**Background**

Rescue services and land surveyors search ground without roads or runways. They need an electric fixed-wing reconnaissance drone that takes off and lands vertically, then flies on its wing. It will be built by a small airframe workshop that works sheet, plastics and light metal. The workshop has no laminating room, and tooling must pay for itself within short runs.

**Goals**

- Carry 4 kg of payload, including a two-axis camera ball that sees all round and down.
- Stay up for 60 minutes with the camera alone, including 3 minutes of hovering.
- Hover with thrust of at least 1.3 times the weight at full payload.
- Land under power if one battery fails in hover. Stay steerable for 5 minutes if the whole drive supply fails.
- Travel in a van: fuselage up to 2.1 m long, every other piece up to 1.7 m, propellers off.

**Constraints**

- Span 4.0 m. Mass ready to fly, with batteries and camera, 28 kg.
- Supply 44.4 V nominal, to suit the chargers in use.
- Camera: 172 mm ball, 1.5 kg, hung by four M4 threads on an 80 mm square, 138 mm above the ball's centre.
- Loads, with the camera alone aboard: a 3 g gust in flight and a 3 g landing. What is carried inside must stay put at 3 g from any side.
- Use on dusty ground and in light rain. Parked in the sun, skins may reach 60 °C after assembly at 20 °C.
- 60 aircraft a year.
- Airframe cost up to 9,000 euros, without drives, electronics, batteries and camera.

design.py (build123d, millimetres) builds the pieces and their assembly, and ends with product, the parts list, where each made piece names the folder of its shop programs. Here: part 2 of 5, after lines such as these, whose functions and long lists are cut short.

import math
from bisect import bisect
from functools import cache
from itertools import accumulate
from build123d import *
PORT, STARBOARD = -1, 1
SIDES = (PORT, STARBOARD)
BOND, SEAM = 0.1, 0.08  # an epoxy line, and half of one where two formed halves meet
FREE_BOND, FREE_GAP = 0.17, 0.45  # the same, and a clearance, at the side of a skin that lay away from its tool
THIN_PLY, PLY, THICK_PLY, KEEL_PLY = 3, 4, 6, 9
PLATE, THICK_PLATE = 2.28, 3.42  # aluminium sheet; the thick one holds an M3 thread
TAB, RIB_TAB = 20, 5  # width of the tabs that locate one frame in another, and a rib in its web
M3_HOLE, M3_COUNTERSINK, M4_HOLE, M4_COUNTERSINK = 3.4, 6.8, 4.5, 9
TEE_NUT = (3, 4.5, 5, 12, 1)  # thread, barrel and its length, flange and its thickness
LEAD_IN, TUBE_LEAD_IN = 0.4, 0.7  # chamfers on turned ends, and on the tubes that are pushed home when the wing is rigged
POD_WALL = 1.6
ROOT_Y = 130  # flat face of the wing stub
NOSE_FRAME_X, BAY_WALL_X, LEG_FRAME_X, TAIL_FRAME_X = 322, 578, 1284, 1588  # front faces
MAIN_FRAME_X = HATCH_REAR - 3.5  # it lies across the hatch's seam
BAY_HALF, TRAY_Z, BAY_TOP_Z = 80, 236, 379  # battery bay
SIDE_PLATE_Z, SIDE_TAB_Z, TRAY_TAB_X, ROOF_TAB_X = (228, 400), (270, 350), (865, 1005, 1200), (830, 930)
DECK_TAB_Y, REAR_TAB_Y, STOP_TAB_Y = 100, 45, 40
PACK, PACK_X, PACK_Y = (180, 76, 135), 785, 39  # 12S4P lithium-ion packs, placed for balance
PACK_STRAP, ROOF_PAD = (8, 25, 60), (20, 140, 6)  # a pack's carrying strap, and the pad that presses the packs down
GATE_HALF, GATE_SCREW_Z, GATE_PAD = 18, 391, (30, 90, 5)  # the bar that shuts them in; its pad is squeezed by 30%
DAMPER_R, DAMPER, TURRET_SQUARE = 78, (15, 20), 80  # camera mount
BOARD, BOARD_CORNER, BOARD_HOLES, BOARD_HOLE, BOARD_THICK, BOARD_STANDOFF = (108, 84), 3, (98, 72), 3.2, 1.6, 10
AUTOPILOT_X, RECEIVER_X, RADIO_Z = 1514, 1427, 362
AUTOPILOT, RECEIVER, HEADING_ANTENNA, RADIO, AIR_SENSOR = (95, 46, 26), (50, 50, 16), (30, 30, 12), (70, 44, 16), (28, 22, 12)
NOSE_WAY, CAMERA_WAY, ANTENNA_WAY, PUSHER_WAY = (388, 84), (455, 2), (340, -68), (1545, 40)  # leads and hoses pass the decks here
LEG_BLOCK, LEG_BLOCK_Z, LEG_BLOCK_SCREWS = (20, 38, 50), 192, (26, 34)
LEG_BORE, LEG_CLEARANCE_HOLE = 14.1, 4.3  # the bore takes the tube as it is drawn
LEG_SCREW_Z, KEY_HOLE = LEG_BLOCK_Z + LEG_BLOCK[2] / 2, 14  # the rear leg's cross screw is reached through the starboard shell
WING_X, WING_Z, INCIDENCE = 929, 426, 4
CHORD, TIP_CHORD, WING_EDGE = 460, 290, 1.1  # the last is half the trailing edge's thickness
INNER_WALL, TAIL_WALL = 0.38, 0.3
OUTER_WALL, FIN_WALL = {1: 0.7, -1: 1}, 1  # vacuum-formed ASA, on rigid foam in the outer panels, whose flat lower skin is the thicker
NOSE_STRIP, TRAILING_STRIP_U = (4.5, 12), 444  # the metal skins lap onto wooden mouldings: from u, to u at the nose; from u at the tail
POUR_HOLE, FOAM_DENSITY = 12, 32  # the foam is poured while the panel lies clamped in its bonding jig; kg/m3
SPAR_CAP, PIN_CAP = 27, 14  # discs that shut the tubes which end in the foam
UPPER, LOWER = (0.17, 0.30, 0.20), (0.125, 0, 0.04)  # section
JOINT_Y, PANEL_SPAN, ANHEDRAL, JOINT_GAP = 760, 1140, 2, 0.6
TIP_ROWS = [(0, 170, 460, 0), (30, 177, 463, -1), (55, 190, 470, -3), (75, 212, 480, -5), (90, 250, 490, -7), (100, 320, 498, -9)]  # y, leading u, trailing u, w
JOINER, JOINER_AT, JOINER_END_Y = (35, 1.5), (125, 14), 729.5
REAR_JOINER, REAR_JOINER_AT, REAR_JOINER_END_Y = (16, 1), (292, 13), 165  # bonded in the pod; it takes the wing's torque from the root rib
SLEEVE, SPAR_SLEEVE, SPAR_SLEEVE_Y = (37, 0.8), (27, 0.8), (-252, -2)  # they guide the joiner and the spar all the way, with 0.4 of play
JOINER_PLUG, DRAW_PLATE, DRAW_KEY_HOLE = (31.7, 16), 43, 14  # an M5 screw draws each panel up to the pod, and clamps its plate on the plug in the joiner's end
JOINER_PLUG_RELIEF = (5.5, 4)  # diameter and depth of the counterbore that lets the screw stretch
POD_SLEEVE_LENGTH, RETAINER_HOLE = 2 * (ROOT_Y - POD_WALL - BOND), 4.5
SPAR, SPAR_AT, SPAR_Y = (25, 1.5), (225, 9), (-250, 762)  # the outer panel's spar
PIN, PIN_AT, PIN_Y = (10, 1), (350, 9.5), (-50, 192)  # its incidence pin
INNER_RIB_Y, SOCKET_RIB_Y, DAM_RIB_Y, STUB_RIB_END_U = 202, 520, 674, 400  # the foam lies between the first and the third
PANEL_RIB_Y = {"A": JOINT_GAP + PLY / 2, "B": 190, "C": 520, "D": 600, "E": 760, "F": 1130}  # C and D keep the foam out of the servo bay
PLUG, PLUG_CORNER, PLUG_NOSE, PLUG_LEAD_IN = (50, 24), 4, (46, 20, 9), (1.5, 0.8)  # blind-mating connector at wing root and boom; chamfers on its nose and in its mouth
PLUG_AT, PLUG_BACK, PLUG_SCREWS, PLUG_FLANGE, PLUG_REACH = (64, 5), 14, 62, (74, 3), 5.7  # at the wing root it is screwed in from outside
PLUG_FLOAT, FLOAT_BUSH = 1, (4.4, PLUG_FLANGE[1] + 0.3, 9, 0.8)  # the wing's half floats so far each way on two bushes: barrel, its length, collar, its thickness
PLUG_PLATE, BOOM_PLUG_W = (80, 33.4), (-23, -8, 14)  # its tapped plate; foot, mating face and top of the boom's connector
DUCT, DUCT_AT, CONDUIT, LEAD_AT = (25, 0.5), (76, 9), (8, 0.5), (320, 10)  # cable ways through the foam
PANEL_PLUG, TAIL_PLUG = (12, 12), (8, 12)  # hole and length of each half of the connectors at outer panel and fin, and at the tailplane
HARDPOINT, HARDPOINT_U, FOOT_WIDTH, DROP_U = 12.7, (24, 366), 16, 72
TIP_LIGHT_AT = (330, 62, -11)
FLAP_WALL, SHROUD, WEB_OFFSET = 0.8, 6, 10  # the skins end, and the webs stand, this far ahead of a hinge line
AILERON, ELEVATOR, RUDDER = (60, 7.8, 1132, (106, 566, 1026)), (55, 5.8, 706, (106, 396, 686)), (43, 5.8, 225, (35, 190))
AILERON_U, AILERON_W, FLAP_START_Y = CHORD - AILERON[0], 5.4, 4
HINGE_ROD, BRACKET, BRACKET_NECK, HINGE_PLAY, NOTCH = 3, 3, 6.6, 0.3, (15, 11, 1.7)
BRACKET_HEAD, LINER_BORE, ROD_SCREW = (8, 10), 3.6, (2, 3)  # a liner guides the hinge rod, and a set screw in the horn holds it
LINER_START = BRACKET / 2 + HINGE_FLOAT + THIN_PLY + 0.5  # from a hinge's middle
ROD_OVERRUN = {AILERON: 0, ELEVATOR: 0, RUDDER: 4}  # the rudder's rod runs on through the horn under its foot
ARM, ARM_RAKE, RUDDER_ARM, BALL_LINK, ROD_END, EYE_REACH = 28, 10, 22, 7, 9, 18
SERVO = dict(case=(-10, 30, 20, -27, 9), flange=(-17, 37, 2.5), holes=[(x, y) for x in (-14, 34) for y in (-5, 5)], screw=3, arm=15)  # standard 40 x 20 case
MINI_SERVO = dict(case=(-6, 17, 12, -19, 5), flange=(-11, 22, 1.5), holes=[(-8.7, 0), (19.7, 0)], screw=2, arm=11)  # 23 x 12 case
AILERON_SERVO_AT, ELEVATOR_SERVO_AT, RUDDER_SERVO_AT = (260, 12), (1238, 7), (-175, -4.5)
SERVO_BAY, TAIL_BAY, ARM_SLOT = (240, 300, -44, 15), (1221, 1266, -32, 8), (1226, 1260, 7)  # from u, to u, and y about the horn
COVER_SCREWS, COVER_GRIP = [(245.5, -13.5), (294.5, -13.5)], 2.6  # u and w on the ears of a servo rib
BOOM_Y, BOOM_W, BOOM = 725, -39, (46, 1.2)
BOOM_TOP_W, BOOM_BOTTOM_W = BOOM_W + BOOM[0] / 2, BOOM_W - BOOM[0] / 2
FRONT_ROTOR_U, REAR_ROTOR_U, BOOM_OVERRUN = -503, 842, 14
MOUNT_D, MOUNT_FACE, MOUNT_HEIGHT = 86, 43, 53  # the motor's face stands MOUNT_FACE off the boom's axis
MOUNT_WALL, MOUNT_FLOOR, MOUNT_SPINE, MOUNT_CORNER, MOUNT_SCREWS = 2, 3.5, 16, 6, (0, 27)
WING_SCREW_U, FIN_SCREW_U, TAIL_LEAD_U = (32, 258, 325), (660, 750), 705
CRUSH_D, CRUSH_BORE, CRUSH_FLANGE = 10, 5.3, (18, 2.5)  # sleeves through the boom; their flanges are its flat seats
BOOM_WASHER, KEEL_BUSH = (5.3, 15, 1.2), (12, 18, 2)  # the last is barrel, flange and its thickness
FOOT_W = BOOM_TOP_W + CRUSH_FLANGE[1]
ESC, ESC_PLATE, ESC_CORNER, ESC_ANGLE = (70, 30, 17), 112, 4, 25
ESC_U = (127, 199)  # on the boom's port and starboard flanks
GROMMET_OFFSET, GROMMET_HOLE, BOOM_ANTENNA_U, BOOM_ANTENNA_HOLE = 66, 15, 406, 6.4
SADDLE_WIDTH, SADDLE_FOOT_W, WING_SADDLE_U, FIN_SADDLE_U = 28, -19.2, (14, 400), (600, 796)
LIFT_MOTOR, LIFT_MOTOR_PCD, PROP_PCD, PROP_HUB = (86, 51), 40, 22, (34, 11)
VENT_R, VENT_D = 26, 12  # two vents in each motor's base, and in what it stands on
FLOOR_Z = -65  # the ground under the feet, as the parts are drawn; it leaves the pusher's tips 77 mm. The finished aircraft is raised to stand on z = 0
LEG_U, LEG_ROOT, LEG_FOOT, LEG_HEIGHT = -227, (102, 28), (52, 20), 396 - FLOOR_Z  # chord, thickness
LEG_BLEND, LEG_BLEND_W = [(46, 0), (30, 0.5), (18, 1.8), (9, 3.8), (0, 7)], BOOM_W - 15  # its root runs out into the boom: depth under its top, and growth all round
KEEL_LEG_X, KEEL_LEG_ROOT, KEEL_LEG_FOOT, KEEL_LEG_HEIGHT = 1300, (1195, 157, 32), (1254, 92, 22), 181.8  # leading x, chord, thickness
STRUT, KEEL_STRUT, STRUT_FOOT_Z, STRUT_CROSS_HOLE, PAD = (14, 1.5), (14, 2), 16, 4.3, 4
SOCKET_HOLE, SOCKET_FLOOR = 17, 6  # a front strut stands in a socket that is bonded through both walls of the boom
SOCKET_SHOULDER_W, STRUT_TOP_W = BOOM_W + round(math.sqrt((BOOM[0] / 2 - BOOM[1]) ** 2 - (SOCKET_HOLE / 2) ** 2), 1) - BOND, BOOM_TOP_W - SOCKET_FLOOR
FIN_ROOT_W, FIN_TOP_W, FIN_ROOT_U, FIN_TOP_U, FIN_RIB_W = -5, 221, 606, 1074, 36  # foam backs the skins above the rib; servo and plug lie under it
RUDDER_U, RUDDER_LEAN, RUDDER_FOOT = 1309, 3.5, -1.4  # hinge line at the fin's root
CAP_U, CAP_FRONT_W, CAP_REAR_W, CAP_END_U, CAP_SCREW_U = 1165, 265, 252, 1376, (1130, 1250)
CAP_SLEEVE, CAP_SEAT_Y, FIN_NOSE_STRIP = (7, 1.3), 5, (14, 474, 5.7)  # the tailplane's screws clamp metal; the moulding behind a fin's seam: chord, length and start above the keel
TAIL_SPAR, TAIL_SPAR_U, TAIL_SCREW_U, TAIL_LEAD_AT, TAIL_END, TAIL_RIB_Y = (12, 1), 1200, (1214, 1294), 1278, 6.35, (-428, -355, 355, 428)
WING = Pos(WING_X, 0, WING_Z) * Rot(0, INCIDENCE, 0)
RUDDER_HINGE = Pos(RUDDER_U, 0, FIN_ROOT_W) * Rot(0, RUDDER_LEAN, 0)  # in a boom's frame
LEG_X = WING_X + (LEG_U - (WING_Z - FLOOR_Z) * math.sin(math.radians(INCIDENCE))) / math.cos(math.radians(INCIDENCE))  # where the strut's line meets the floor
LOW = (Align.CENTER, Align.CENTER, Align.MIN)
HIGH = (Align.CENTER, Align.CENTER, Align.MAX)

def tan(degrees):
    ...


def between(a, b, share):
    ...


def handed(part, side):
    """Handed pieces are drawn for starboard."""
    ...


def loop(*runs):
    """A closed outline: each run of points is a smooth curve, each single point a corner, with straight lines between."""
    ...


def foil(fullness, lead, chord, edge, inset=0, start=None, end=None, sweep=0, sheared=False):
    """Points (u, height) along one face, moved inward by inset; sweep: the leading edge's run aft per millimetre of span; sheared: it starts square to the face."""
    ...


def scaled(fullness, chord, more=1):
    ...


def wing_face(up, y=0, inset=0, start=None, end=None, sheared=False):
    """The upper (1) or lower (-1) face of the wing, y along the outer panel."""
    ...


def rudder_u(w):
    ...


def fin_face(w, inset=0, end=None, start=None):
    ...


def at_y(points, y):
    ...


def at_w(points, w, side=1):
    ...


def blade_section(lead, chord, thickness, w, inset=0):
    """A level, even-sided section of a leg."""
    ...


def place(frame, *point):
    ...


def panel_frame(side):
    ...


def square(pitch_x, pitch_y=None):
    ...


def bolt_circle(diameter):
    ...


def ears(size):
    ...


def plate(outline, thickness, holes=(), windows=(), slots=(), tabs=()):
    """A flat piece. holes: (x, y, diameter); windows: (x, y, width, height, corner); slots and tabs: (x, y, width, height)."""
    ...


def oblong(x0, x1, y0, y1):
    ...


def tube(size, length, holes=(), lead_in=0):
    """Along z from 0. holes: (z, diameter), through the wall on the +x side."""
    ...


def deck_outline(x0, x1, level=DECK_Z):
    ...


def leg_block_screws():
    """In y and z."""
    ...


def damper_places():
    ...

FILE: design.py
def make_rear_deck():
    x0, x1 = LEG_FRAME_X + THICK_PLY + BOND, TAIL_FRAME_X - BOND
    screws = [(AUTOPILOT_X + x, 0, TEE_NUT[1]) for x, _ in ears(AUTOPILOT)] + [(RECEIVER_X, y, TEE_NUT[1]) for y, _ in ears(RECEIVER)]
    tabs = [(x0, side * REAR_TAB_Y, 2 * THICK_PLY, TAB) for side in SIDES] + [(x1, 0, 2 * THICK_PLY, TAB)]
    windows = [(1362, side * 60, 104, 40, 15) for side in SIDES] + [(1355, 0, 90, 56, 15), (AUTOPILOT_X, 0, 72, 30, 12)]
    return plate(deck_outline(x0, x1), THICK_PLY, screws + [(*PUSHER_WAY, 12)], windows, tabs=tabs)


def make_side_plate():
    (low, high), x0, x1 = SIDE_PLATE_Z, MAIN_FRAME_X + THICK_PLY + BOND, LEG_FRAME_X - BOND
    with BuildPart() as side:
        with BuildSketch():
            add(Face(oblong(x0, x1, low, high)))
            with Locations([(x, z) for x in (x0, x1) for z in SIDE_TAB_Z]):
                Rectangle(2 * THICK_PLY, TAB)
            for (u, w), diameter in ((JOINER_AT, SLEEVE[0]), (REAR_JOINER_AT, REAR_JOINER[0])):
                centre, rim = place(WING, u, 0, w), diameter / 2 + 6
                with Locations((centre.X, centre.Z)):
                    Circle(rim)
                    Polygon((-rim, 0), (-rim - 12, high - centre.Z), (rim + 12, high - centre.Z), (rim, 0), align=None)
                    Circle(diameter / 2 + BOND, mode=Mode.SUBTRACT)
            with Locations([(x, TRAY_Z + PLY / 2) for x in TRAY_TAB_X] + [(x, BAY_TOP_Z + PLY / 2) for x in ROOF_TAB_X]):
                Rectangle(TAB + 2 * BOND, PLY + 2 * BOND, mode=Mode.SUBTRACT)
            with Locations(((x0 + x1) / 2, 312)), GridLocations(160, 0, 3, 1):
                RectangleRounded(125, 96, 25, mode=Mode.SUBTRACT)
        extrude(amount=PLY)
    return side.part


STOP_X = PACK_X + PACK[0] + BOND


def stop_slots():
    return [(STOP_X + THICK_PLY / 2, side * STOP_TAB_Y, THICK_PLY, TAB) for side in SIDES]


def make_battery_tray():
    """The packs slide on it. It runs on aft to brace the leg frame, notched round the leg block's screws."""
    x0, x1 = BAY_WALL_X + PLY + BOND, LEG_FRAME_X - BOND
    tabs = [(x, 0, TAB, 2 * (BAY_HALF + PLY)) for x in TRAY_TAB_X] + [(x0, 0, 2 * PLY, 2 * TAB)] + [(x1, side * REAR_TAB_Y, 2 * THICK_PLY, TAB) for side in SIDES]
    slots = stop_slots() + [(MAIN_FRAME_X - THICK_PLATE / 2, 0, THICK_PLATE + 0.4, TAB), (x1, 0, 16, 40)]
    return plate(oblong(x0, x1, -BAY_HALF, BAY_HALF), PLY, windows=[(x, side * PACK_Y, 116, wide, 15) for x, wide in ((680, 40), (1075, 56), (1205, 56)) for side in SIDES], slots=slots, tabs=tabs)


def make_battery_roof():
    return plate(oblong(MAIN_FRAME_X + THICK_PLY + BOND, STOP_X + 18, -BAY_HALF, BAY_HALF), PLY, windows=[(sum(ROOF_TAB_X) / 2, side * PACK_Y, 120, 48, 15) for side in SIDES],
                 slots=stop_slots(), tabs=[(x, 0, TAB, 2 * (BAY_HALF + PLY)) for x in ROOF_TAB_X])


PACK_MIDDLE_Z = TRAY_Z + PLY + PACK[2] / 2


def make_battery_stop():
    floor, top = TRAY_Z + PLY + BOND, BAY_TOP_Z - BOND
    return plate(oblong(-BAY_HALF, BAY_HALF, floor, top), THICK_PLY, windows=[(side * 40, PACK_MIDDLE_Z, 46, 100, 15) for side in SIDES],
                 tabs=[(side * STOP_TAB_Y, z, TAB, 2 * PLY) for side in SIDES for z in (floor, top)])


def make_battery_gate():
    """Its toe drops into the tray, and a captive screw holds its head to the main frame."""
    return plate(oblong(-GATE_HALF, GATE_HALF, TRAY_Z + PLY + 0.5, GATE_SCREW_Z + 8), THICK_PLATE, [(0, GATE_SCREW_Z, M3_HOLE)], tabs=[(0, TRAY_Z + PLY, TAB - 1, 2 * PLY)])


def make_gate_pad():
    return plate(oblong(-GATE_PAD[0] / 2, GATE_PAD[0] / 2, -GATE_PAD[1] / 2, GATE_PAD[1] / 2), GATE_PAD[2])


def make_roof_pad():
    return plate(oblong(-ROOF_PAD[0], 0, -ROOF_PAD[1] / 2, ROOF_PAD[1] / 2), ROOF_PAD[2])


def make_camera_plate():
    with BuildPart() as mount:
        with BuildSketch():
            Circle(DAMPER_R + 9)
            Circle(35, mode=Mode.SUBTRACT)
            with PolarLocations(DAMPER_R + 28, 4, 45):
                Circle(40, mode=Mode.SUBTRACT)
            with Locations(damper_places() + square(TURRET_SQUARE)):  # the turret's face: 4 x M4 on an 80 mm square
                Circle(4.5 / 2, mode=Mode.SUBTRACT)
        extrude(amount=PLATE)
    return mount.part


def make_power_board():
    with BuildPart() as board:
        with BuildSketch():
            RectangleRounded(*BOARD, BOARD_CORNER)
            with Locations(square(*BOARD_HOLES)):
                Circle(BOARD_HOLE / 2, mode=Mode.SUBTRACT)
        extrude(amount=BOARD_THICK)
    return board.part


def make_leg_block():
    with BuildPart() as block:
        with Locations((KEEL_LEG_X, 0, LEG_BLOCK_Z)):
            Box(*LEG_BLOCK, align=LOW)
            Cylinder(LEG_BORE / 2, LEG_BLOCK[2], align=LOW, mode=Mode.SUBTRACT)
        with BuildSketch(Plane.YZ.offset(KEEL_LEG_X)):
            with Locations(leg_block_screws()):
                Circle(4 / 2)
        extrude(amount=LEG_BLOCK[0], both=True, mode=Mode.SUBTRACT)
        with Locations(Plane.ZX * Pos(LEG_SCREW_Z, KEEL_LEG_X)):  # the cross screw: clearance to starboard, thread to port
            Cylinder(LEG_CLEARANCE_HOLE / 2, LEG_BLOCK[1], align=LOW, mode=Mode.SUBTRACT)
            Cylinder(4 / 2, LEG_BLOCK[1], align=HIGH, mode=Mode.SUBTRACT)
    return block.part


KEEL_STRUT_LENGTH = LEG_BLOCK_Z + LEG_BLOCK[2] - FLOOR_Z - STRUT_FOOT_Z


def make_keel_strut():
    with BuildPart() as strut:
        add(tube(KEEL_STRUT, KEEL_STRUT_LENGTH))
        with Locations(Plane.ZX * Pos(LEG_SCREW_Z - FLOOR_Z - STRUT_FOOT_Z, 0)):
            Cylinder(STRUT_CROSS_HOLE / 2, 2 * KEEL_STRUT[0], mode=Mode.SUBTRACT)
    return strut.part


def blade(foot, root, height, strut, lean=0, blend=((0, 0),)):
    """A leg's fairing: a solid foot, a spine round the strut and a chamber each side. foot, root: leading x, chord, thickness."""
    def section(z, inset=0, growth=0):
        lead, chord, thickness = between(foot, root, (z - PAD) / (height - PAD))
        return blade_section(lead - growth, chord + 2 * growth, thickness + 2 * growth, z, inset)
    axis, flare = Pos(strut, 0, 0) * Rot(0, lean, 0), [section(height - depth, growth=growth) for depth, growth in blend]
    with BuildPart() as leg:
        add(Solid.make_loft([section(PAD), flare[0]], ruled=True))
        if flare[1:]:
            add(Solid.make_loft(flare))
        with BuildPart(mode=Mode.SUBTRACT):
            add(Solid.make_loft([section(40, 2), section(height + 1, 2)], ruled=True))
            with Locations(axis):
                Box(STRUT[0] + 5, 60, 3 * height, mode=Mode.SUBTRACT)
            with Locations(Pos(foot[0] + foot[1], 0, 0) * Rot(0, math.degrees(math.atan2(root[0] + root[1] - foot[0] - foot[1], height)), 0)):
                Box(0.3 * foot[1], 60, 3 * height, mode=Mode.SUBTRACT)
        with Locations(axis * Pos(0, 0, STRUT_FOOT_Z - 1)):
            Cylinder(STRUT[0] / 2 + 1.5 * BOND, 2 * height, align=LOW, mode=Mode.SUBTRACT)
    return leg.part


def make_keel_leg():
    return blade(KEEL_LEG_FOOT, KEEL_LEG_ROOT, KEEL_LEG_HEIGHT - FLOOR_Z, KEEL_LEG_X)


FRONT_FOOT = (-0.46 * LEG_FOOT[0], *LEG_FOOT)


def make_front_leg():
    with BuildPart() as leg:
        add(blade(FRONT_FOOT, (LEG_HEIGHT * tan(INCIDENCE) - 0.47 * LEG_ROOT[0], *LEG_ROOT), LEG_HEIGHT, 0, INCIDENCE, LEG_BLEND))
        with Locations(Pos(-LEG_X, 0, -FLOOR_Z) * WING * Pos(LEG_U, 0, BOOM_W) * Rot(0, 90, 0)):
            Cylinder(BOOM[0] / 2 + BOND, 3 * LEG_ROOT[0], mode=Mode.SUBTRACT)
        with Locations(Pos(-LEG_X, 0, -FLOOR_Z) * WING * Pos(LEG_U, 0, BOOM_BOTTOM_W - FREE_GAP)):
            Cylinder(SOCKET_HOLE / 2 + 1.5 * BOND, BOOM[0], align=LOW, mode=Mode.SUBTRACT)
        split(bisect_by=Plane(Pos(-LEG_X, 0, -FLOOR_Z) * WING * Pos(0, 0, LEG_BLEND_W)), keep=Keep.BOTTOM)
    return leg.part


def make_foot_pad(foot):
    return plate(blade_section(*foot, 0), PAD)


# ================================================================ Wing
def skin(faces):
    """A skin lofted between stations, each an outer and an inner line of points."""
    return Solid.make_loft([loop(outer, inner[::-1]) for outer, inner in faces], ruled=True)


def seam(up):
    """Where an upper (1) or lower (-1) skin ends; its normal points into the skin."""
    return Plane((0, 0, up * SEAM), z_dir=(0, 0, up))


def metal_skin(face, wall, span, openings):
    """Rolled to one section, a chain of arcs. face(inset): its line from the nose strip aft; openings: (u, y, length, width, corner)."""
    outer, inner = face(0), face(wall)
    with BuildPart() as piece:
        with BuildSketch(Plane.XZ.offset(-span[0])):
            with BuildLine():
                for k in range(0, len(outer) - 1, 2):
                    ThreePointArc(outer[k:k + 3])
                    ThreePointArc(inner[k:k + 3])
                Line(outer[0], inner[0])
                Line(outer[-1], inner[-1])
            make_face()
        extrude(amount=span[1] - span[0], dir=(0, 1, 0))
        with BuildSketch():
            for u, y, length, width, corner in openings:
                with Locations((u, y)):
                    rounded(length, width, corner)
        extrude(amount=60, both=True, mode=Mode.SUBTRACT)
    return piece.part


def rounded(length, width, corner):
    """A round hole, a slot or a window, as the corner's radius makes it."""
    if 2 * corner < min(length, width):
        return RectangleRounded(length, width, corner)
    return Circle(corner) if length == width else SlotOverall(length, width)


INNER_SPAN = (ROOT_Y + JOINT_GAP / 2, JOINT_Y)
INNER_ENDS = dict(start=NOSE_STRIP[1] + BOND, end=TRAILING_STRIP_U - BOND)  # of its ribs and foam


def inner_skin_line(up):
    return lambda inset: wing_face(up, 0, inset, NOSE_STRIP[0], sheared=True)


def inner_skin_openings(up, side):
    seat = CRUSH_FLANGE[0] + 2
    lower = [(u, side * BOOM_Y, seat, seat, 5) for u in WING_SCREW_U] + [(DROP_U, side * BOOM_Y, PLUG[0] + 4, PLUG[1] + 2, PLUG_CORNER + 1)]
    return [(SPAR_AT[0], side * BOOM_Y, 9, 9, 4.5)] if up > 0 else lower


def make_inner_skin(up, side):
    return metal_skin(inner_skin_line(up), INNER_WALL, sorted(side * y for y in INNER_SPAN), inner_skin_openings(up, side))


def nose_strip(face, wall, lap, end, length):
    """The leading edge, with a rebate for each skin."""
    tip = face(1, end=lap - BOND)[::-1] + face(-1, end=lap - BOND)[1:]
    upper, lower = (face(up, inset=wall + BOND, start=lap - BOND, end=end) for up in (1, -1))
    return plate(loop(tip, lower, upper[::-1]), length)


def make_wing_nose_strip():
    return nose_strip(wing_face, INNER_WALL, *NOSE_STRIP, INNER_SPAN[1] - INNER_SPAN[0])


def make_trailing_strip():
    return plate(rib_outline(wing_face, INNER_WALL, start=TRAILING_STRIP_U), INNER_SPAN[1] - INNER_SPAN[0])


def foam_core(face_at, wall, ends, span, tubes, ribs=()):
    """Rigid foam, poured between two ribs. tubes: seat, diameter and length of what lies in it; ribs: y and the holes by which it passes each."""
    section = lambda y: loop(*(at_y(face_at(y)(up, inset=wall + BOND, **ends), y)[::up] for up in (1, -1)))
    with BuildPart() as core:
        add(Solid.make_loft([section(span[0] + BOND), section(span[1] - BOND)], ruled=True))
        for y, holes in ribs:
            with BuildSketch(Plane.XZ.offset(-y)):
                Rectangle(4 * CHORD, CHORD)
                for u, w, diameter in holes:
                    with Locations((u, w)):
                        Circle(diameter / 2 - BOND, mode=Mode.SUBTRACT)
            extrude(amount=PLY / 2 + BOND, both=True, mode=Mode.SUBTRACT)
        for at, diameter, length in tubes:
            with Locations(at):
                Cylinder(diameter / 2 + BOND, length, align=LOW, mode=Mode.SUBTRACT)
    return core.part


def round_brackets(core, web_u, w, stations):
    """The foam closes round the heads of the hinge brackets."""
    with BuildPart() as piece:
        add(core)
        with Locations([(web_u - PLY, y, w) for y in stations]):
            Box(2 * BRACKET_HEAD[0] + 4 * BOND, BRACKET + 2 * BOND, BRACKET_HEAD[1] + 2 * BOND, mode=Mode.SUBTRACT)
    return piece.part


SOCKET_RIB_WAYS = [(178, 15, 28), (272, 14, 26), (360, 9, 16)]


def make_inner_core(side):
    tubes = [(spanwise(at[0], ROOT_Y, at[1]), size[0], JOINT_Y) for at, size in ((JOINER_AT, SLEEVE), (DUCT_AT, DUCT), (LEAD_AT, CONDUIT))]
    tubes += [(WING.inverse() * panel_frame(STARBOARD) * spanwise(SPAR_AT[0], SPAR_SLEEVE_Y[0] - THIN_PLY - 2 * BOND, SPAR_AT[1]), SPAR_CAP, -SPAR_SLEEVE_Y[0])]
    return handed(foam_core(lambda y: wing_face, INNER_WALL, INNER_ENDS, (INNER_RIB_Y + PLY / 2, DAM_RIB_Y - PLY / 2), tubes, [(SOCKET_RIB_Y, SOCKET_RIB_WAYS)]), side)


def make_outer_core(letters, side):
    """letters: the rib where it starts, the one that it passes, and the one where it ends."""
    first, middle, last = (PANEL_RIB_Y[letter] for letter in letters)
    ways = ((SPAR_AT, SPAR[0], SPAR_Y[1]), (PIN_AT, PIN[0], PIN_Y[1]), (LEAD_AT, CONDUIT[0], PANEL_SPAN), (LEAD_AT, PANEL_PLUG[0], PANEL_PLUG[1]))
    tubes = [(spanwise(at[0], 0, at[1]), diameter, end + BOND) for at, diameter, end in ways if end > first]
    tubes += [(spanwise(at[0], end, at[1]), diameter, THIN_PLY + 2 * BOND) for at, diameter, end in ((SPAR_AT, SPAR_CAP, SPAR_Y[1]), (PIN_AT, PIN_CAP, PIN_Y[1])) if first < end < last]
    core = foam_core(panel_face, 0, PANEL_ENDS, (first + PLY / 2, last - PLY / 2), tubes, [(middle, panel_windows(middle))])
    return handed(round_brackets(core, WEB_U, AILERON_W, [FLAP_START_Y + y for y in AILERON[3] if first < y < last]), side)


AILERON_HORN_Y = FLAP_START_Y + AILERON[3][1] + BRACKET / 2 + HINGE_PLAY + THICK_PLATE  # the horn's outboard face
ELEVATOR_HORN_Y = FLAP_START_Y + ELEVATOR[3][1] + BRACKET / 2 + HINGE_PLAY + THICK_PLATE


def bay_outline(bay, y, grow=0, corner=4):
    face = Face(oblong(bay[0] - grow, bay[1] + grow, y + bay[2] - grow, y + bay[3] + grow))
    return face.fillet_2d(corner + grow, face.vertices())


def make_outer_skin(up, side):
    with BuildPart() as piece:
        add(skin([[at_y(wing_face(up, y, inset, end=AILERON_U - SHROUD), y) for inset in (0, OUTER_WALL[up])] for y in (JOINT_GAP, PANEL_SPAN)]))
        if up < 0:
            extrude(bay_outline(SERVO_BAY, AILERON_HORN_Y), amount=60, both=True, mode=Mode.SUBTRACT)
        split(bisect_by=seam(up))
    return handed(piece.part, side)


def rib_outline(face, wall, **ends):
    return loop(face(1, inset=wall + BOND, **ends), face(-1, inset=wall + BOND, **ends)[::-1])


def panel_face(y):
    """The inside of an outer panel's skins."""
    return lambda up, inset, **ends: wing_face(up, y, OUTER_WALL[up] + inset, **ends)


def stub_hole(at, size, y, thickness):
    """Where a tube of the drooping outer panel passes an upright rib of the inner one."""
    return at[0], at[1] + (JOINT_Y - y) * tan(ANHEDRAL), round(size[0] + thickness * tan(ANHEDRAL) + 2 * BOND, 1)


def way_for(at, size):
    """The hole for a tube that is bonded in a rib."""
    return *at, size[0] + 2 * BOND


PLUG_HOLES = [(side * PLUG_SCREWS / 2, 0) for side in SIDES]
END_RIB_Y = JOINT_Y - PLY / 2
FOAM_WAYS = [way_for(JOINER_AT, SLEEVE), way_for(DUCT_AT, DUCT), way_for(LEAD_AT, CONDUIT)]


def joint_rib(outline, thickness):
    """Either rib of the wing root joint. The connector's flange passes it, with room to float."""
    length, height = PLUG_FLANGE[0] + 2.4 * PLUG_FLOAT, PLUG[1] + 2.4 * PLUG_FLOAT
    return plate(outline, thickness, [way_for(JOINER_AT, SLEEVE), way_for(REAR_JOINER_AT, REAR_JOINER)], [(*PLUG_AT, length, height, height / 2 - 0.3), (212, 15, 90, 22, 10)])


def make_stub_rib():
    faces = [[(u, up * w) for u, w in foil(scaled(fullness, CHORD), 0, CHORD - 8, 3, POD_WALL + 0.6, end=STUB_RIB_END_U)] for up, fullness in ((1, UPPER), (-1, LOWER))]
    return joint_rib(loop(faces[0], faces[1][::-1]), PLY)


def inner_outline():
    return rib_outline(wing_face, INNER_WALL, **INNER_ENDS)


def make_root_rib():
    return joint_rib(inner_outline(), THICK_PLY)


def make_connector_plate():
    """Bonded behind a rib of the root joint, and tapped for the connector."""
    return plate(SlotOverall(*PLUG_PLATE).wire(), THICK_PLATE, [(*at, 3) for at in PLUG_HOLES], [(0, 0, *(size + 2.4 * PLUG_FLOAT for size in PLUG), PLUG_CORNER + PLUG_FLOAT)])


def make_float_bush():
    """The screw clamps it to the plate at z = 0, and the wing's plug stays free under its collar."""
    barrel, length, collar, thick = FLOAT_BUSH
    with BuildPart() as bush:
        Cylinder(barrel / 2, length, align=LOW)
        with Locations((0, 0, length)):
            Cylinder(collar / 2, thick, align=LOW)
        Hole(3.1 / 2)
    return bush.part


def make_tube_cap(diameter):
    """Bonded over a tube's mouth before the pour."""
    return plate(Wire.make_circle(diameter / 2), THIN_PLY)


def make_inner_rib():
    return plate(inner_outline(), PLY, FOAM_WAYS + [(400, 6, 5)])  # the last is the vent for the pour


def make_socket_rib():
    return plate(inner_outline(), PLY, FOAM_WAYS + SOCKET_RIB_WAYS + [stub_hole(SPAR_AT, SPAR_SLEEVE, SOCKET_RIB_Y, PLY)])


def make_dam_rib():
    return plate(inner_outline(), PLY, FOAM_WAYS + [(*SOCKET_RIB_WAYS[0][:2], POUR_HOLE), stub_hole(SPAR_AT, SPAR_SLEEVE, DAM_RIB_Y, PLY)])


def make_end_rib():
    holes = [(*JOINER_AT, DRAW_KEY_HOLE), (*SOCKET_RIB_WAYS[0][:2], POUR_HOLE), (*LEAD_AT, PANEL_PLUG[0])]
    return plate(inner_outline(), PLY, holes + [stub_hole(SPAR_AT, SPAR_SLEEVE, END_RIB_Y, PLY), stub_hole(PIN_AT, PIN, END_RIB_Y, PLY)])


RETAINER_SEAT = (SPAR_AT[0], SPAR_AT[1] + SPAR[0] / 2 + 13)  # u and w of the spot face for the screw that holds the outer spar


def hardpoint_bores():
    return [way_for(JOINER_AT, SLEEVE), stub_hole(SPAR_AT, SPAR_SLEEVE, BOOM_Y, HARDPOINT), stub_hole(PIN_AT, PIN, BOOM_Y, HARDPOINT)]


def hardpoint_profile():
    with BuildSketch() as profile:
        add(Face(rib_outline(wing_face, INNER_WALL, start=HARDPOINT_U[0], end=HARDPOINT_U[1])))
        with Locations([(u, FOOT_W) for u in WING_SCREW_U]):
            Rectangle(FOOT_WIDTH, 20, align=(Align.CENTER, Align.MIN))
        with Locations((DROP_U, BOOM_PLUG_W[2] + 3)):  # arch for the boom's connector
            RectangleRounded(PLUG[0] + 4, 50, 6, align=(Align.CENTER, Align.MAX), mode=Mode.SUBTRACT)
        with Locations(RETAINER_SEAT):
            Rectangle(14, 20, align=(Align.CENTER, Align.MIN), mode=Mode.SUBTRACT)
        for u, w, length, height in ((178, 15.5, 52, 32), (288, 13, 40, 20), (259, 19, 24, 16)):
            with Locations((u, w)):
                RectangleRounded(length, height, 7, mode=Mode.SUBTRACT)
        for u, w, diameter in hardpoint_bores() + [way_for(LEAD_AT, CONDUIT)]:
            with Locations((u, w)):
                Circle(diameter / 2, mode=Mode.SUBTRACT)
    return profile.sketch


HARDPOINT_THREAD = 16


def make_hardpoint():
    with BuildPart() as rib:
        extrude(hardpoint_profile(), amount=HARDPOINT, dir=(0, 0, 1))
        with Locations([Pos(u, FOOT_W, HARDPOINT / 2) * Rot(90, 0, 0) for u in WING_SCREW_U]):
            Cylinder(5 / 2, HARDPOINT_THREAD, align=HIGH, mode=Mode.SUBTRACT)
        with Locations(Pos(*RETAINER_SEAT, HARDPOINT / 2) * Rot(-90, 0, 0)):
            Cylinder(4 / 2, 18, align=HIGH, mode=Mode.SUBTRACT)
    return rib.part


def make_joiner():
    return tube(JOINER, 2 * JOINER_END_Y, lead_in=TUBE_LEAD_IN)


def make_joiner_plug():
    """Bonded in the joiner's end, and tapped for the draw screw. Its face z = 0 stands proud of the tube, and the draw plate seats on it."""
    with BuildPart() as plug:
        Cylinder(JOINER_PLUG[0] / 2, JOINER_PLUG[1], align=LOW)
        chamfer(plug.edges().filter_by(GeomType.CIRCLE), LEAD_IN)
        Hole(5 / 2)
        Cylinder(JOINER_PLUG_RELIEF[0] / 2, JOINER_PLUG_RELIEF[1], align=LOW, mode=Mode.SUBTRACT)
    return plug.part


def make_draw_plate():
    """Bonded over the sleeve's end, on the hardpoint."""
    return plate(Wire.make_circle(DRAW_PLATE / 2), THICK_PLATE, [(0, 0, 6)])


SPAR_HOLE_Z = (BOOM_Y - JOINT_Y) / math.cos(math.radians(ANHEDRAL)) - (SPAR_AT[1] + SPAR[0] / 2) * tan(ANHEDRAL) - SPAR_Y[0]


def make_outer_spar():
    return tube(SPAR, SPAR_Y[1] - SPAR_Y[0], [(SPAR_HOLE_Z, RETAINER_HOLE)], TUBE_LEAD_IN)


SPAR_SLEEVE_HOLE = (SPAR_HOLE_Z + SPAR_Y[0] - SPAR_SLEEVE_Y[0], 6)
INNER_CONDUIT_Y, OUTER_CONDUIT_Y = (INNER_RIB_Y - PLY / 2, JOINT_Y - PANEL_PLUG[1] - 1), (PANEL_PLUG[1] + BOND, PANEL_RIB_Y["F"] + PLY / 2)
DUCT_LENGTH = DAM_RIB_Y - INNER_RIB_Y + PLY


def make_spar_sleeve():
    return tube(SPAR_SLEEVE, SPAR_SLEEVE_Y[1] - SPAR_SLEEVE_Y[0], [SPAR_SLEEVE_HOLE])


WEB_U = AILERON_U - WEB_OFFSET
PANEL_ENDS = dict(end=WEB_U - PLY - BOND)
WEB_TAB = (WEB_U - PLY, AILERON_W, 2 * PLY, RIB_TAB)


def panel_holes(y):
    return [(*LEAD_AT, PANEL_PLUG[0]) if y < PLY else way_for(LEAD_AT, CONDUIT)] + [way_for(SPAR_AT, SPAR)] * (y < SPAR_Y[1]) + [way_for(PIN_AT, PIN)] * (y < PIN_Y[1])


def panel_windows(y):
    lead = CHORD - between(CHORD, TIP_CHORD, y / PANEL_SPAN)
    return [(u, 11, 24) for u in (180, 140, 100) if u - lead > 60] + [(275, 12, 22)]


def make_panel_rib(letter):
    """The foam is poured in at A and F, and passes B and E."""
    y = PANEL_RIB_Y[letter]
    ways = panel_windows(y) if letter in "BE" else [(275, 12, POUR_HOLE)] * (letter in "AF")
    return plate(rib_outline(panel_face(y + PLY / 2), 0, **PANEL_ENDS), PLY, panel_holes(y) + ways, tabs=[WEB_TAB] * (letter != "A"))


def servo_opening(servo, at, way):
    """The notch and the tapped holes of a servo that lies with its case aft, and comes out upward (1) or downward (-1)."""
    x0, x1, width = servo["case"][:3]
    return (at[0] + (x0 + x1) / 2, at[1] + way * 15, x1 - x0 + 0.6, width + 30.6), [(at[0] + x, at[1] + y, servo["screw"]) for x, y in servo["holes"]]


AILERON_RIB_Y = AILERON_HORN_Y - SERVO["arm"] - THICK_PLATE / 2
ELEVATOR_RIB_Y = ELEVATOR_HORN_Y - MINI_SERVO["arm"] - PLATE / 2

OUTER_CONDUIT_HOLE = (AILERON_RIB_Y - 20 - OUTER_CONDUIT_Y[0], 5)  # where the servo's lead leaves it


def make_outer_conduit():
    return tube(CONDUIT, OUTER_CONDUIT_Y[1] - OUTER_CONDUIT_Y[0], [OUTER_CONDUIT_HOLE])

def make_aileron_servo_rib():
    """Two ears hang through the lower skin for the cover's screws."""
    notch, screws = servo_opening(SERVO, AILERON_SERVO_AT, -1)
    holes = panel_holes(AILERON_RIB_Y) + screws + [(*at, 3) for at in COVER_SCREWS] + [(340, 9, 16), (363, 8, 14)]
    outline = rib_outline(panel_face(AILERON_RIB_Y + THICK_PLATE / 2), 0, start=SPAR_AT[0] - 22, **PANEL_ENDS)
    return plate(outline, THICK_PLATE, holes, slots=[notch], tabs=[(notch[0], -9, 57, 17), WEB_TAB])


def make_aileron_web():
    edge = lambda up, y: (y, panel_face(y)(up, BOND, end=WEB_U)[-1][1])
    ribs = [(PANEL_RIB_Y[letter], AILERON_W, PLY, RIB_TAB) for letter in "BCDEF"] + [(AILERON_RIB_Y, AILERON_W, THICK_PLATE, RIB_TAB)]
    return plate(loop(edge(-1, JOINT_GAP), edge(-1, PANEL_SPAN), edge(1, PANEL_SPAN), edge(1, JOINT_GAP)), PLY,
                 slots=ribs + [(FLAP_START_Y + y, AILERON_W, BRACKET, BRACKET_NECK) for y in AILERON[3]])


def tip_section(y, lead, trail, w, insets=(0, 0), end=None):
    faces = [[(u, w + up * h) for u, h in foil(scaled(fullness, trail - lead), lead, trail - lead, WING_EDGE, inset, end=end)] for up, fullness, inset in zip((1, -1), (UPPER, LOWER), insets)]
    return loop(at_y(faces[0], PANEL_SPAN + y), at_y(faces[1], PANEL_SPAN + y)[::-1])


def make_wing_tip(side):
    spigot, cove, (_, lead, trail, _) = 7, WEB_U - PLY - 2, TIP_ROWS[0]
    with BuildPart() as tip:
        add(Solid.make_loft([tip_section(y + BOND, *rest) for y, *rest in TIP_ROWS]))
        add(Solid.make_loft([tip_section(y, lead, trail, 0, [wall + 2 * BOND for wall in OUTER_WALL.values()], cove) for y in (-spigot, 1)], ruled=True))
        for u, w, diameter in ((205, 6, 18), (235, 8, 22), (265, 9, 22), (293, 9, 18), (*LEAD_AT, 14)):
            with Locations(Plane.ZX.offset(PANEL_SPAN + 4) * Pos(w, u)):
                Cylinder(diameter / 2, spigot + 5, align=HIGH, mode=Mode.SUBTRACT)
        add(Solid.make_loft([tip_section(max(y, 2.5), lead + 2, trail, w, (1.5, 1.5), trail - 30) for y, lead, trail, w in TIP_ROWS[:-1]]), mode=Mode.SUBTRACT)
        with Locations(Pos(TIP_LIGHT_AT[0], PANEL_SPAN + TIP_LIGHT_AT[1], TIP_LIGHT_AT[2])):
            Cylinder(6.2 / 2, 20, mode=Mode.SUBTRACT)
    return handed(tip.part, side)


COVER_SEAT_Y = AILERON_RIB_Y - THICK_PLATE / 2 - COVER_GRIP


def make_servo_cover(side):
    """Closes the servo bay and fairs the arm."""
    y, u, thick = AILERON_HORN_Y, AILERON_SERVO_AT[0], 1.6
    stations = (y - 60, y + 30)
    with BuildPart() as cover:
        for layer, grow in (((-FREE_GAP - thick, -FREE_GAP), 6), ((-FREE_GAP - thick / 2, OUTER_WALL[-1] - BOND), -BOND)):  # the flange, and the boss that fills the opening
            with BuildPart():
                add(skin([[at_y(wing_face(-1, at, inset, 210, 320), at) for inset in layer] for at in stations]))
                extrude(bay_outline(SERVO_BAY, y, grow), amount=60, both=True, mode=Mode.INTERSECT)
        with BuildPart():
            with BuildSketch(Plane.XZ.offset(-y - 13.5)):
                Polygon((u - 44, -7), (u - 14, -23), (u + 22, -23), (u + 41, -19.5), (u + 44, -10), (u + 44, 0), (u - 44, 0), align=None)
            extrude(amount=y + 13.5 - COVER_SEAT_Y)
            add(skin([[at_y(wing_face(-1, at, inset, 210, 320), at) for inset in (-FREE_GAP - thick / 4, 12)] for at in stations]), mode=Mode.SUBTRACT)
        with BuildSketch(Plane.XZ.offset(-y - 12)):
            Polygon((u - 19.5, 0), (u - 19.5, -18.2), (u - 13.5, -21.6), (u + 21, -21.6), (u + 39.5, -18), (u + 39.5, 0), align=None)
        extrude(amount=y + 12 - COVER_SEAT_Y - COVER_GRIP, mode=Mode.SUBTRACT)
        with Locations((u + 36, y + 4, 0)):  # the way out for the pushrod
            Box(30, 16, 25, align=HIGH, mode=Mode.SUBTRACT)
        with Locations([Plane.ZX.offset(COVER_SEAT_Y) * Pos(w, at) for at, w in COVER_SCREWS]):
            Cylinder(M3_HOLE / 2, 2 * COVER_GRIP + 1, mode=Mode.SUBTRACT)
    return handed(cover.part, side)


# ================================================================ Control surfaces
def flap_half(flap, inset=0, end=None):
    """Nose, a point of its arc, the start of the flank and its end, for the upper half of a section."""
    chord, radius = flap[:2]
    slope = math.asin((radius - FLAP_WALL - BOND) / chord)
    r, end = radius - inset, end or chord
    on_nose = lambda angle: (r * math.sin(angle), r * math.cos(angle))
    return (-r, 0), on_nose(-math.pi / 4), on_nose(slope), (end, (r - end * math.sin(slope)) / math.cos(slope))


def make_flap_skin(flap, side=STARBOARD):
    outer, inner = flap_half(flap), flap_half(flap, FLAP_WALL)
    with BuildPart() as piece:
        with BuildSketch(Plane.XZ):
            with BuildLine():
                for half in (outer, inner):
                    ThreePointArc(half[:3])
                    Line(half[2:])
                Line(outer[0], inner[0])
                Line(outer[3], inner[3])
            make_face()
        extrude(amount=-flap[2])
        with BuildSketch():
            with Locations([(0, y) for y in flap[3]]):
                RectangleRounded(2 * NOTCH[0], *NOTCH[1:])
        extrude(amount=2 * flap[1], both=True, mode=Mode.SUBTRACT)
        split(bisect_by=seam(1))
    return handed(piece.part, side)


def flap_rib_outline(flap):
    nose, _, shoulder, tail = flap_half(flap, FLAP_WALL + FREE_BOND, 0.7 * flap[0])
    below = lambda p: (p[0], -p[1])
    return Wire([Edge.make_three_point_arc(below(shoulder), nose, shoulder), Edge.make_line(shoulder, tail), Edge.make_line(tail, below(tail)), Edge.make_line(below(tail), below(shoulder))])


def make_flap_rib(flap):
    return plate(flap_rib_outline(flap), THIN_PLY, [(0, 0, HINGE_ROD + 0.1)])


def liner_size(flap):
    """The tube's diameter and wall, and its length between two hinges' ribs."""
    diameter = round(2 * (flap[1] - FLAP_WALL - FREE_BOND), 1)
    return (diameter, (diameter - LINER_BORE) / 2), flap[3][1] - flap[3][0] - 2 * LINER_START


def make_nose_liner(flap):
    """Backs the seam of the two skins, and leads the hinge rod from rib to rib."""
    return tube(*liner_size(flap))


def horn_hole(flap):
    return (0, -RUDDER_ARM) if flap == RUDDER else (ARM * math.sin(math.radians(ARM_RAKE)), -ARM * math.cos(math.radians(ARM_RAKE)))


def make_hinge_rod(flap):
    return make_rod(HINGE_ROD, flap[2] + ROD_OVERRUN[flap], LEAD_IN)


def make_horn(flap):
    x, y = horn_hole(flap)
    with BuildPart() as horn:
        with BuildSketch():
            add(Face(flap_rib_outline(flap)))
            Polygon((0, 0), (x - 4, y), (x + 4, y), (NOTCH[0] - 2, 0), align=None)
            with Locations((x, y)):
                Circle(4)
                Circle(3 / 2, mode=Mode.SUBTRACT)
            Circle(HINGE_ROD / 2 + 0.05, mode=Mode.SUBTRACT)
        extrude(amount=THICK_PLATE, dir=(0, 0, 1))
        with Locations(Pos(0, 0, THICK_PLATE / 2) * Rot(-90, 0, 0)):
            Cylinder(ROD_SCREW[0] / 2, flap[1], align=LOW, mode=Mode.SUBTRACT)
    return horn.part


def make_hinge_bracket():
    with BuildPart() as bracket:
        with BuildSketch():
            Circle(BRACKET_NECK / 2)
            Rectangle(WEB_OFFSET + PLY + 1, BRACKET_NECK, align=(Align.MAX, Align.CENTER))
            with Locations((-WEB_OFFSET - PLY - BOND, 0)):
                Rectangle(*BRACKET_HEAD, align=(Align.MAX, Align.CENTER))
            Circle(HINGE_ROD / 2 + 0.1, mode=Mode.SUBTRACT)
        extrude(amount=BRACKET)
    return bracket.part


def make_rod(diameter, length, lead_in=0):
    with BuildPart() as rod:
        Cylinder(diameter / 2, length, align=LOW)
        if lead_in:
            chamfer(rod.edges().filter_by(GeomType.CIRCLE), lead_in)
    return rod.part


# ================================================================ Booms
BOOM_U = (FRONT_ROTOR_U - BOOM_OVERRUN, REAR_ROTOR_U + BOOM_OVERRUN)
MOUNT_SCREW_U = [FRONT_ROTOR_U + x for x in MOUNT_SCREWS] + [REAR_ROTOR_U - x for x in MOUNT_SCREWS]
GROMMET_U = (FRONT_ROTOR_U + GROMMET_OFFSET, REAR_ROTOR_U - GROMMET_OFFSET)


def on_boom(u, turn):
    """A seat on the boom's skin, turned about its axis from the top."""
    return Pos(u, 0, BOOM_W) * Rot(turn, 0, 0) * Pos(0, 0, BOOM[0] / 2)


def esc_seats():
    return [on_boom(u, -side * (90 + ESC_ANGLE)) for u, side in zip(ESC_U, SIDES)]


ESC_SCREWS = [(side * (ESC_PLATE / 2 - 4.5), 0) for side in SIDES]


def boom_holes():
    holes = [(on_boom(u, turn), CRUSH_D + 0.1) for u in (*MOUNT_SCREW_U, *WING_SCREW_U, *FIN_SCREW_U) for turn in (0, 180)]
    holes += [(on_boom(LEG_U, 0), CRUSH_D + 0.1), (on_boom(LEG_U, 180), SOCKET_HOLE), (on_boom(TAIL_LEAD_U, 0), PANEL_PLUG[0])]
    holes += [(on_boom(GROMMET_U[0], 0), GROMMET_HOLE), (on_boom(GROMMET_U[1], 180), GROMMET_HOLE), (on_boom(BOOM_ANTENNA_U, 180), BOOM_ANTENNA_HOLE)]
    return holes + [(seat * Pos(*at), 2.3) for seat in esc_seats() for at in ESC_SCREWS]


ESC_WINDOW, BOOM_PLUG_WINDOW = (ESC[0] + 0.6, ESC[1] + 0.6, ESC_CORNER + 0.3), (PLUG[0] + 2 * BOND, PLUG[1] + 2 * BOND, PLUG_CORNER + BOND)


def make_boom():
    with BuildPart() as boom:
        add(tube(BOOM, BOOM_U[1] - BOOM_U[0]).moved(Pos(BOOM_U[0], 0, BOOM_W) * Rot(0, 90, 0)))
        for diameter in {d for _, d in boom_holes()}:
            with Locations([seat for seat, d in boom_holes() if d == diameter]):
                Cylinder(diameter / 2, 12, mode=Mode.SUBTRACT)
        with BuildSketch(*esc_seats()):
            RectangleRounded(*ESC_WINDOW)
        extrude(amount=-9, mode=Mode.SUBTRACT)
        with BuildSketch(on_boom(DROP_U, 0)):
            RectangleRounded(*BOOM_PLUG_WINDOW)
        extrude(amount=-6, mode=Mode.SUBTRACT)
    return boom.part


def make_crush_sleeve(length):
    """The flange's bearing face is z = 0."""
    with BuildPart() as sleeve:
        Cylinder(CRUSH_D / 2, length, align=LOW)
        Cylinder(CRUSH_FLANGE[0] / 2, CRUSH_FLANGE[1], align=HIGH)
        chamfer(sleeve.edges().sort_by(Axis.Z)[-1], LEAD_IN)
        Hole(CRUSH_BORE / 2)
    return sleeve.part


SPINE_Z = MOUNT_FACE - BOOM[0] / 2 - CRUSH_FLANGE[1]


def mount_pocket():
    """The room between the wall and the spine that the boom is screwed to."""
    with BuildSketch() as room:
        Circle(MOUNT_D / 2 - MOUNT_WALL)
        with Locations((MOUNT_D / 2, 0)):
            SlotCenterToCenter(MOUNT_D, MOUNT_SPINE, mode=Mode.SUBTRACT)
        fillet(room.vertices().group_by(Axis.X)[-1], MOUNT_CORNER)
    return room.sketch


def make_motor_mount():
    """The motor stands on z = 0; the boom comes in from +x."""
    with BuildPart() as mount:
        Cylinder(MOUNT_D / 2, MOUNT_HEIGHT, align=LOW)
        with Locations((0, 0, SPINE_Z)):
            Cylinder(MOUNT_D / 2 - MOUNT_WALL, MOUNT_HEIGHT, align=LOW, mode=Mode.SUBTRACT)
        extrude(Pos(0, 0, MOUNT_FLOOR) * mount_pocket(), amount=SPINE_Z, mode=Mode.SUBTRACT)
        with BuildSketch(Plane.YZ.offset(MOUNT_D / 4)):
            with Locations((0, MOUNT_FACE + 20 + BOND)):
                SlotCenterToCenter(40, BOOM[0] + 2 * BOND, rotation=90)
        extrude(amount=MOUNT_D, mode=Mode.SUBTRACT)
        with Locations(bolt_circle(LIFT_MOTOR_PCD)):  # the motor's base: 4 x M4 on a 40 mm circle
            Hole(4.5 / 2)
        with PolarLocations(VENT_R, 2, 90):  # over the motor's vents: they let its air through, and drain the rear mounts
            Hole(VENT_D / 2)
        with Locations([(x, 0) for x in MOUNT_SCREWS]):
            Cylinder(5 / 2, SPINE_Z, align=LOW, mode=Mode.SUBTRACT)
    return mount.part


def make_prop_plate():
    return plate(Wire.make_circle(PROP_HUB[0] / 2), PLATE, [(x, y, M3_HOLE) for x, y in bolt_circle(PROP_PCD)] + [(0, 0, 8)])


def saddle(ends, top):
    """Fills the corner between the round boom and what it carries; top: that face, in u and w."""
    with BuildPart() as piece:
        extrude(Face(loop(at_y(top, 0), (ends[1], 0, BOOM_W), (ends[0], 0, BOOM_W))), amount=SADDLE_WIDTH / 2, both=True)
        with BuildSketch(Plane.XY.offset(SADDLE_FOOT_W)) as plan:
            add(Face(oblong(*ends, -SADDLE_WIDTH / 2, SADDLE_WIDTH / 2)))
            chamfer(plan.vertices(), 9)
        extrude(amount=-BOOM_W, dir=(0, 0, 1), mode=Mode.INTERSECT)
        with Locations(Pos(sum(ends) / 2, 0, BOOM_W) * Rot(0, 90, 0)):
            Cylinder(BOOM[0] / 2 + BOND, 2 * (ends[1] - ends[0]), mode=Mode.SUBTRACT)
    return piece.part


def make_wing_saddle():
    with BuildPart() as piece:
        add(saddle(WING_SADDLE_U, wing_face(-1, 0, -FREE_GAP, *WING_SADDLE_U)))
        with Locations([(u, 0, BOOM_TOP_W) for u in WING_SCREW_U]):
            Box(CRUSH_FLANGE[0] + 0.6, CRUSH_FLANGE[0] + 0.6, 40, mode=Mode.SUBTRACT)
        with BuildSketch(on_boom(DROP_U, 0)):
            RectangleRounded(PLUG[0] + 0.6, PLUG[1] + 0.6, PLUG_CORNER + 0.3)
        extrude(amount=20, both=True, mode=Mode.SUBTRACT)
    return piece.part


def make_fin_saddle():
    with BuildPart() as piece:
        add(saddle(FIN_SADDLE_U, [(u, FIN_ROOT_W) for u in FIN_SADDLE_U]))
        for u, diameter in [(u, CRUSH_D + 0.4) for u in FIN_SCREW_U] + [(TAIL_LEAD_U, PANEL_PLUG[0])]:
            with Locations((u, 0, BOOM_TOP_W)):
                Cylinder(diameter / 2, 40, mode=Mode.SUBTRACT)
    return piece.part


STRUT_PLUG = dict(body=(STRUT[0] - 2 * STRUT[1] - 0.1, 20), head=(13, 2))
LEG_FLOOR_W = (LEG_U * math.sin(math.radians(INCIDENCE)) - WING_Z + FLOOR_Z) / math.cos(math.radians(INCIDENCE))
FRONT_STRUT_LENGTH = STRUT_TOP_W - STRUT_PLUG["head"][1] - LEG_FLOOR_W - STRUT_FOOT_Z


def make_strut_socket():
    """Its mouth is z = 0, flush with the boom's underside. The screw draws the strut's plug against its floor, and loads no wall of the boom."""
    with BuildPart() as socket:
        Cylinder((SOCKET_HOLE - BOND) / 2, SOCKET_SHOULDER_W - BOOM_BOTTOM_W, align=LOW)
        Cylinder(CRUSH_D / 2, BOOM[0], align=LOW)
        chamfer(socket.edges().sort_by(Axis.Z)[-1], LEAD_IN)
        Cylinder(LEG_BORE / 2, STRUT_TOP_W - BOOM_BOTTOM_W, align=LOW, mode=Mode.SUBTRACT)
        chamfer(socket.edges().group_by(Axis.Z)[0].sort_by(SortBy.RADIUS)[0], LEAD_IN)
        Hole(CRUSH_BORE / 2)
    return socket.part


def make_strut_plug():
    """The face that bears on the socket's floor is z = 0."""
    (diameter, length), (head, thick) = STRUT_PLUG["body"], STRUT_PLUG["head"]
    with BuildPart() as plug:
        Cylinder(diameter / 2, length + thick, align=HIGH)
        Cylinder(head / 2, thick, align=HIGH)
        chamfer(plug.edges().sort_by(Axis.Z)[0], LEAD_IN)
        Hole(5 / 2)
    return plug.part


# ================================================================ Tail
def make_fin_skin(side):
    with BuildPart() as piece:
        add(skin([[at_w(fin_face(w, inset), w) for inset in (0, FIN_WALL)] for w in (FIN_ROOT_W + BOND, FIN_TOP_W - BOND)]))
        split(bisect_by=Plane.ZX.offset(SEAM))
    return handed(piece.part, side)


def fin_inside(w, rear_w, start=None):
    """One face of what lies between a fin's skins and ahead of its post."""
    return fin_face(w, FIN_WALL + FREE_BOND, rudder_u(rear_w) - WEB_OFFSET - PLY - BOND, start)


def fin_rib_outline(w, thickness, start=None):
    face = fin_inside(w + thickness, w, start)
    return loop(face, [(u, -y) for u, y in face[::-1]])


RUDDER_SERVO = RUDDER_HINGE * Pos(RUDDER_SERVO_AT[0], 0, RUDDER_SERVO_AT[1]) * Rot(180, 0, 0)  # it hangs output down
TRAY_U = place(RUDDER_SERVO, sum(MINI_SERVO["case"][:2]) / 2, 0, 0).X


def make_fin_keel():
    holes = [(u, 0, KEEL_BUSH[0] + 2 * BOND) for u in FIN_SCREW_U] + [(TAIL_LEAD_U, 0, PANEL_PLUG[0])]
    return plate(fin_rib_outline(FIN_ROOT_W, KEEL_PLY), KEEL_PLY, holes, slots=[(TRAY_U, 0, 36, 13)])


def make_keel_bush():
    """The long crush sleeve bears on its end, so the fin screw clamps only metal. Its flange lies on z = 0."""
    with BuildPart() as bush:
        Cylinder(KEEL_BUSH[0] / 2, KEEL_PLY, align=HIGH)
        Cylinder(KEEL_BUSH[1] / 2, KEEL_BUSH[2], align=LOW)
        chamfer(bush.edges().sort_by(Axis.Z)[0], LEAD_IN)
        Hole(5 / 2)
    return bush.part


FIN_NOSE = Vector(FIN_TOP_U - FIN_ROOT_U, 0, FIN_TOP_W - FIN_ROOT_W).normalized()  # up the leading edge


def fin_lead(w):
    return between(FIN_ROOT_U, FIN_TOP_U, (w - FIN_ROOT_W) / (FIN_TOP_W - FIN_ROOT_W))


def make_fin_nose_strip():
    """Backs the seam of a fin's skins from keel to top rib; its section is square to the leading edge."""
    faces = [[((u - fin_lead(w)) * FIN_NOSE.Z, y) for u, y in fin_face(w, FIN_WALL + FREE_BOND, fin_lead(w) + FIN_NOSE_STRIP[0])] for w in (FIN_ROOT_W, FIN_RIB_W, FIN_TOP_W)]
    half = min(faces, key=lambda face: face[-1][1])[::2]
    return plate(loop(half[::-1] + [(x, -y) for x, y in half[1:]]), FIN_NOSE_STRIP[1])


def behind_nose_strip(w):
    return fin_lead(w) + FIN_NOSE_STRIP[0] + BOND


FIN_CONDUIT_WAY, FIN_CONDUIT_LENGTH = way_for((TAIL_LEAD_AT, 0), CONDUIT), FIN_TOP_W - FIN_RIB_W - BOND


def make_fin_rib():
    """Keeps the foam from the servo and the plug; the conduit fills its only hole."""
    return plate(fin_rib_outline(FIN_RIB_W, THIN_PLY, behind_nose_strip(FIN_RIB_W + THIN_PLY)), THIN_PLY, [FIN_CONDUIT_WAY])


def make_fin_top_rib():
    return plate(fin_rib_outline(FIN_TOP_W - PLY, PLY), PLY, [(u, 0, 3.2) for u in CAP_SCREW_U] + [FIN_CONDUIT_WAY])


def make_fin_core():
    """Rigid foam, poured through the rudder post. It holds the skins flat when the sun stretches them against their plywood."""
    levels = (FIN_RIB_W + THIN_PLY + BOND, FIN_TOP_W - PLY - BOND)
    faces = [fin_inside(w, w, behind_nose_strip(w)) for w in levels]
    with BuildPart() as core:
        add(Solid.make_loft([loop(at_w(face, w), at_w(face, w, -1)[::-1]) for face, w in zip(faces, levels)], ruled=True))
        with Locations((TAIL_LEAD_AT, 0, FIN_RIB_W)):
            Cylinder(FIN_CONDUIT_WAY[2] / 2, FIN_TOP_W, align=LOW, mode=Mode.SUBTRACT)
        with Locations([(u, 0, FIN_TOP_W - PLY) for u in CAP_SCREW_U]):  # the heads of the cap's screws
            Cylinder(5.7 / 2, 2.6, align=HIGH, mode=Mode.SUBTRACT)
        with Locations(RUDDER_HINGE * Pos(-WEB_OFFSET - PLY, 0, RUDDER_FOOT + RUDDER[3][-1])):
            Box(2 * BRACKET_HEAD[0] + 4 * BOND, BRACKET_HEAD[1] + 2 * BOND, BRACKET + 2 * BOND, mode=Mode.SUBTRACT)
    return core.part
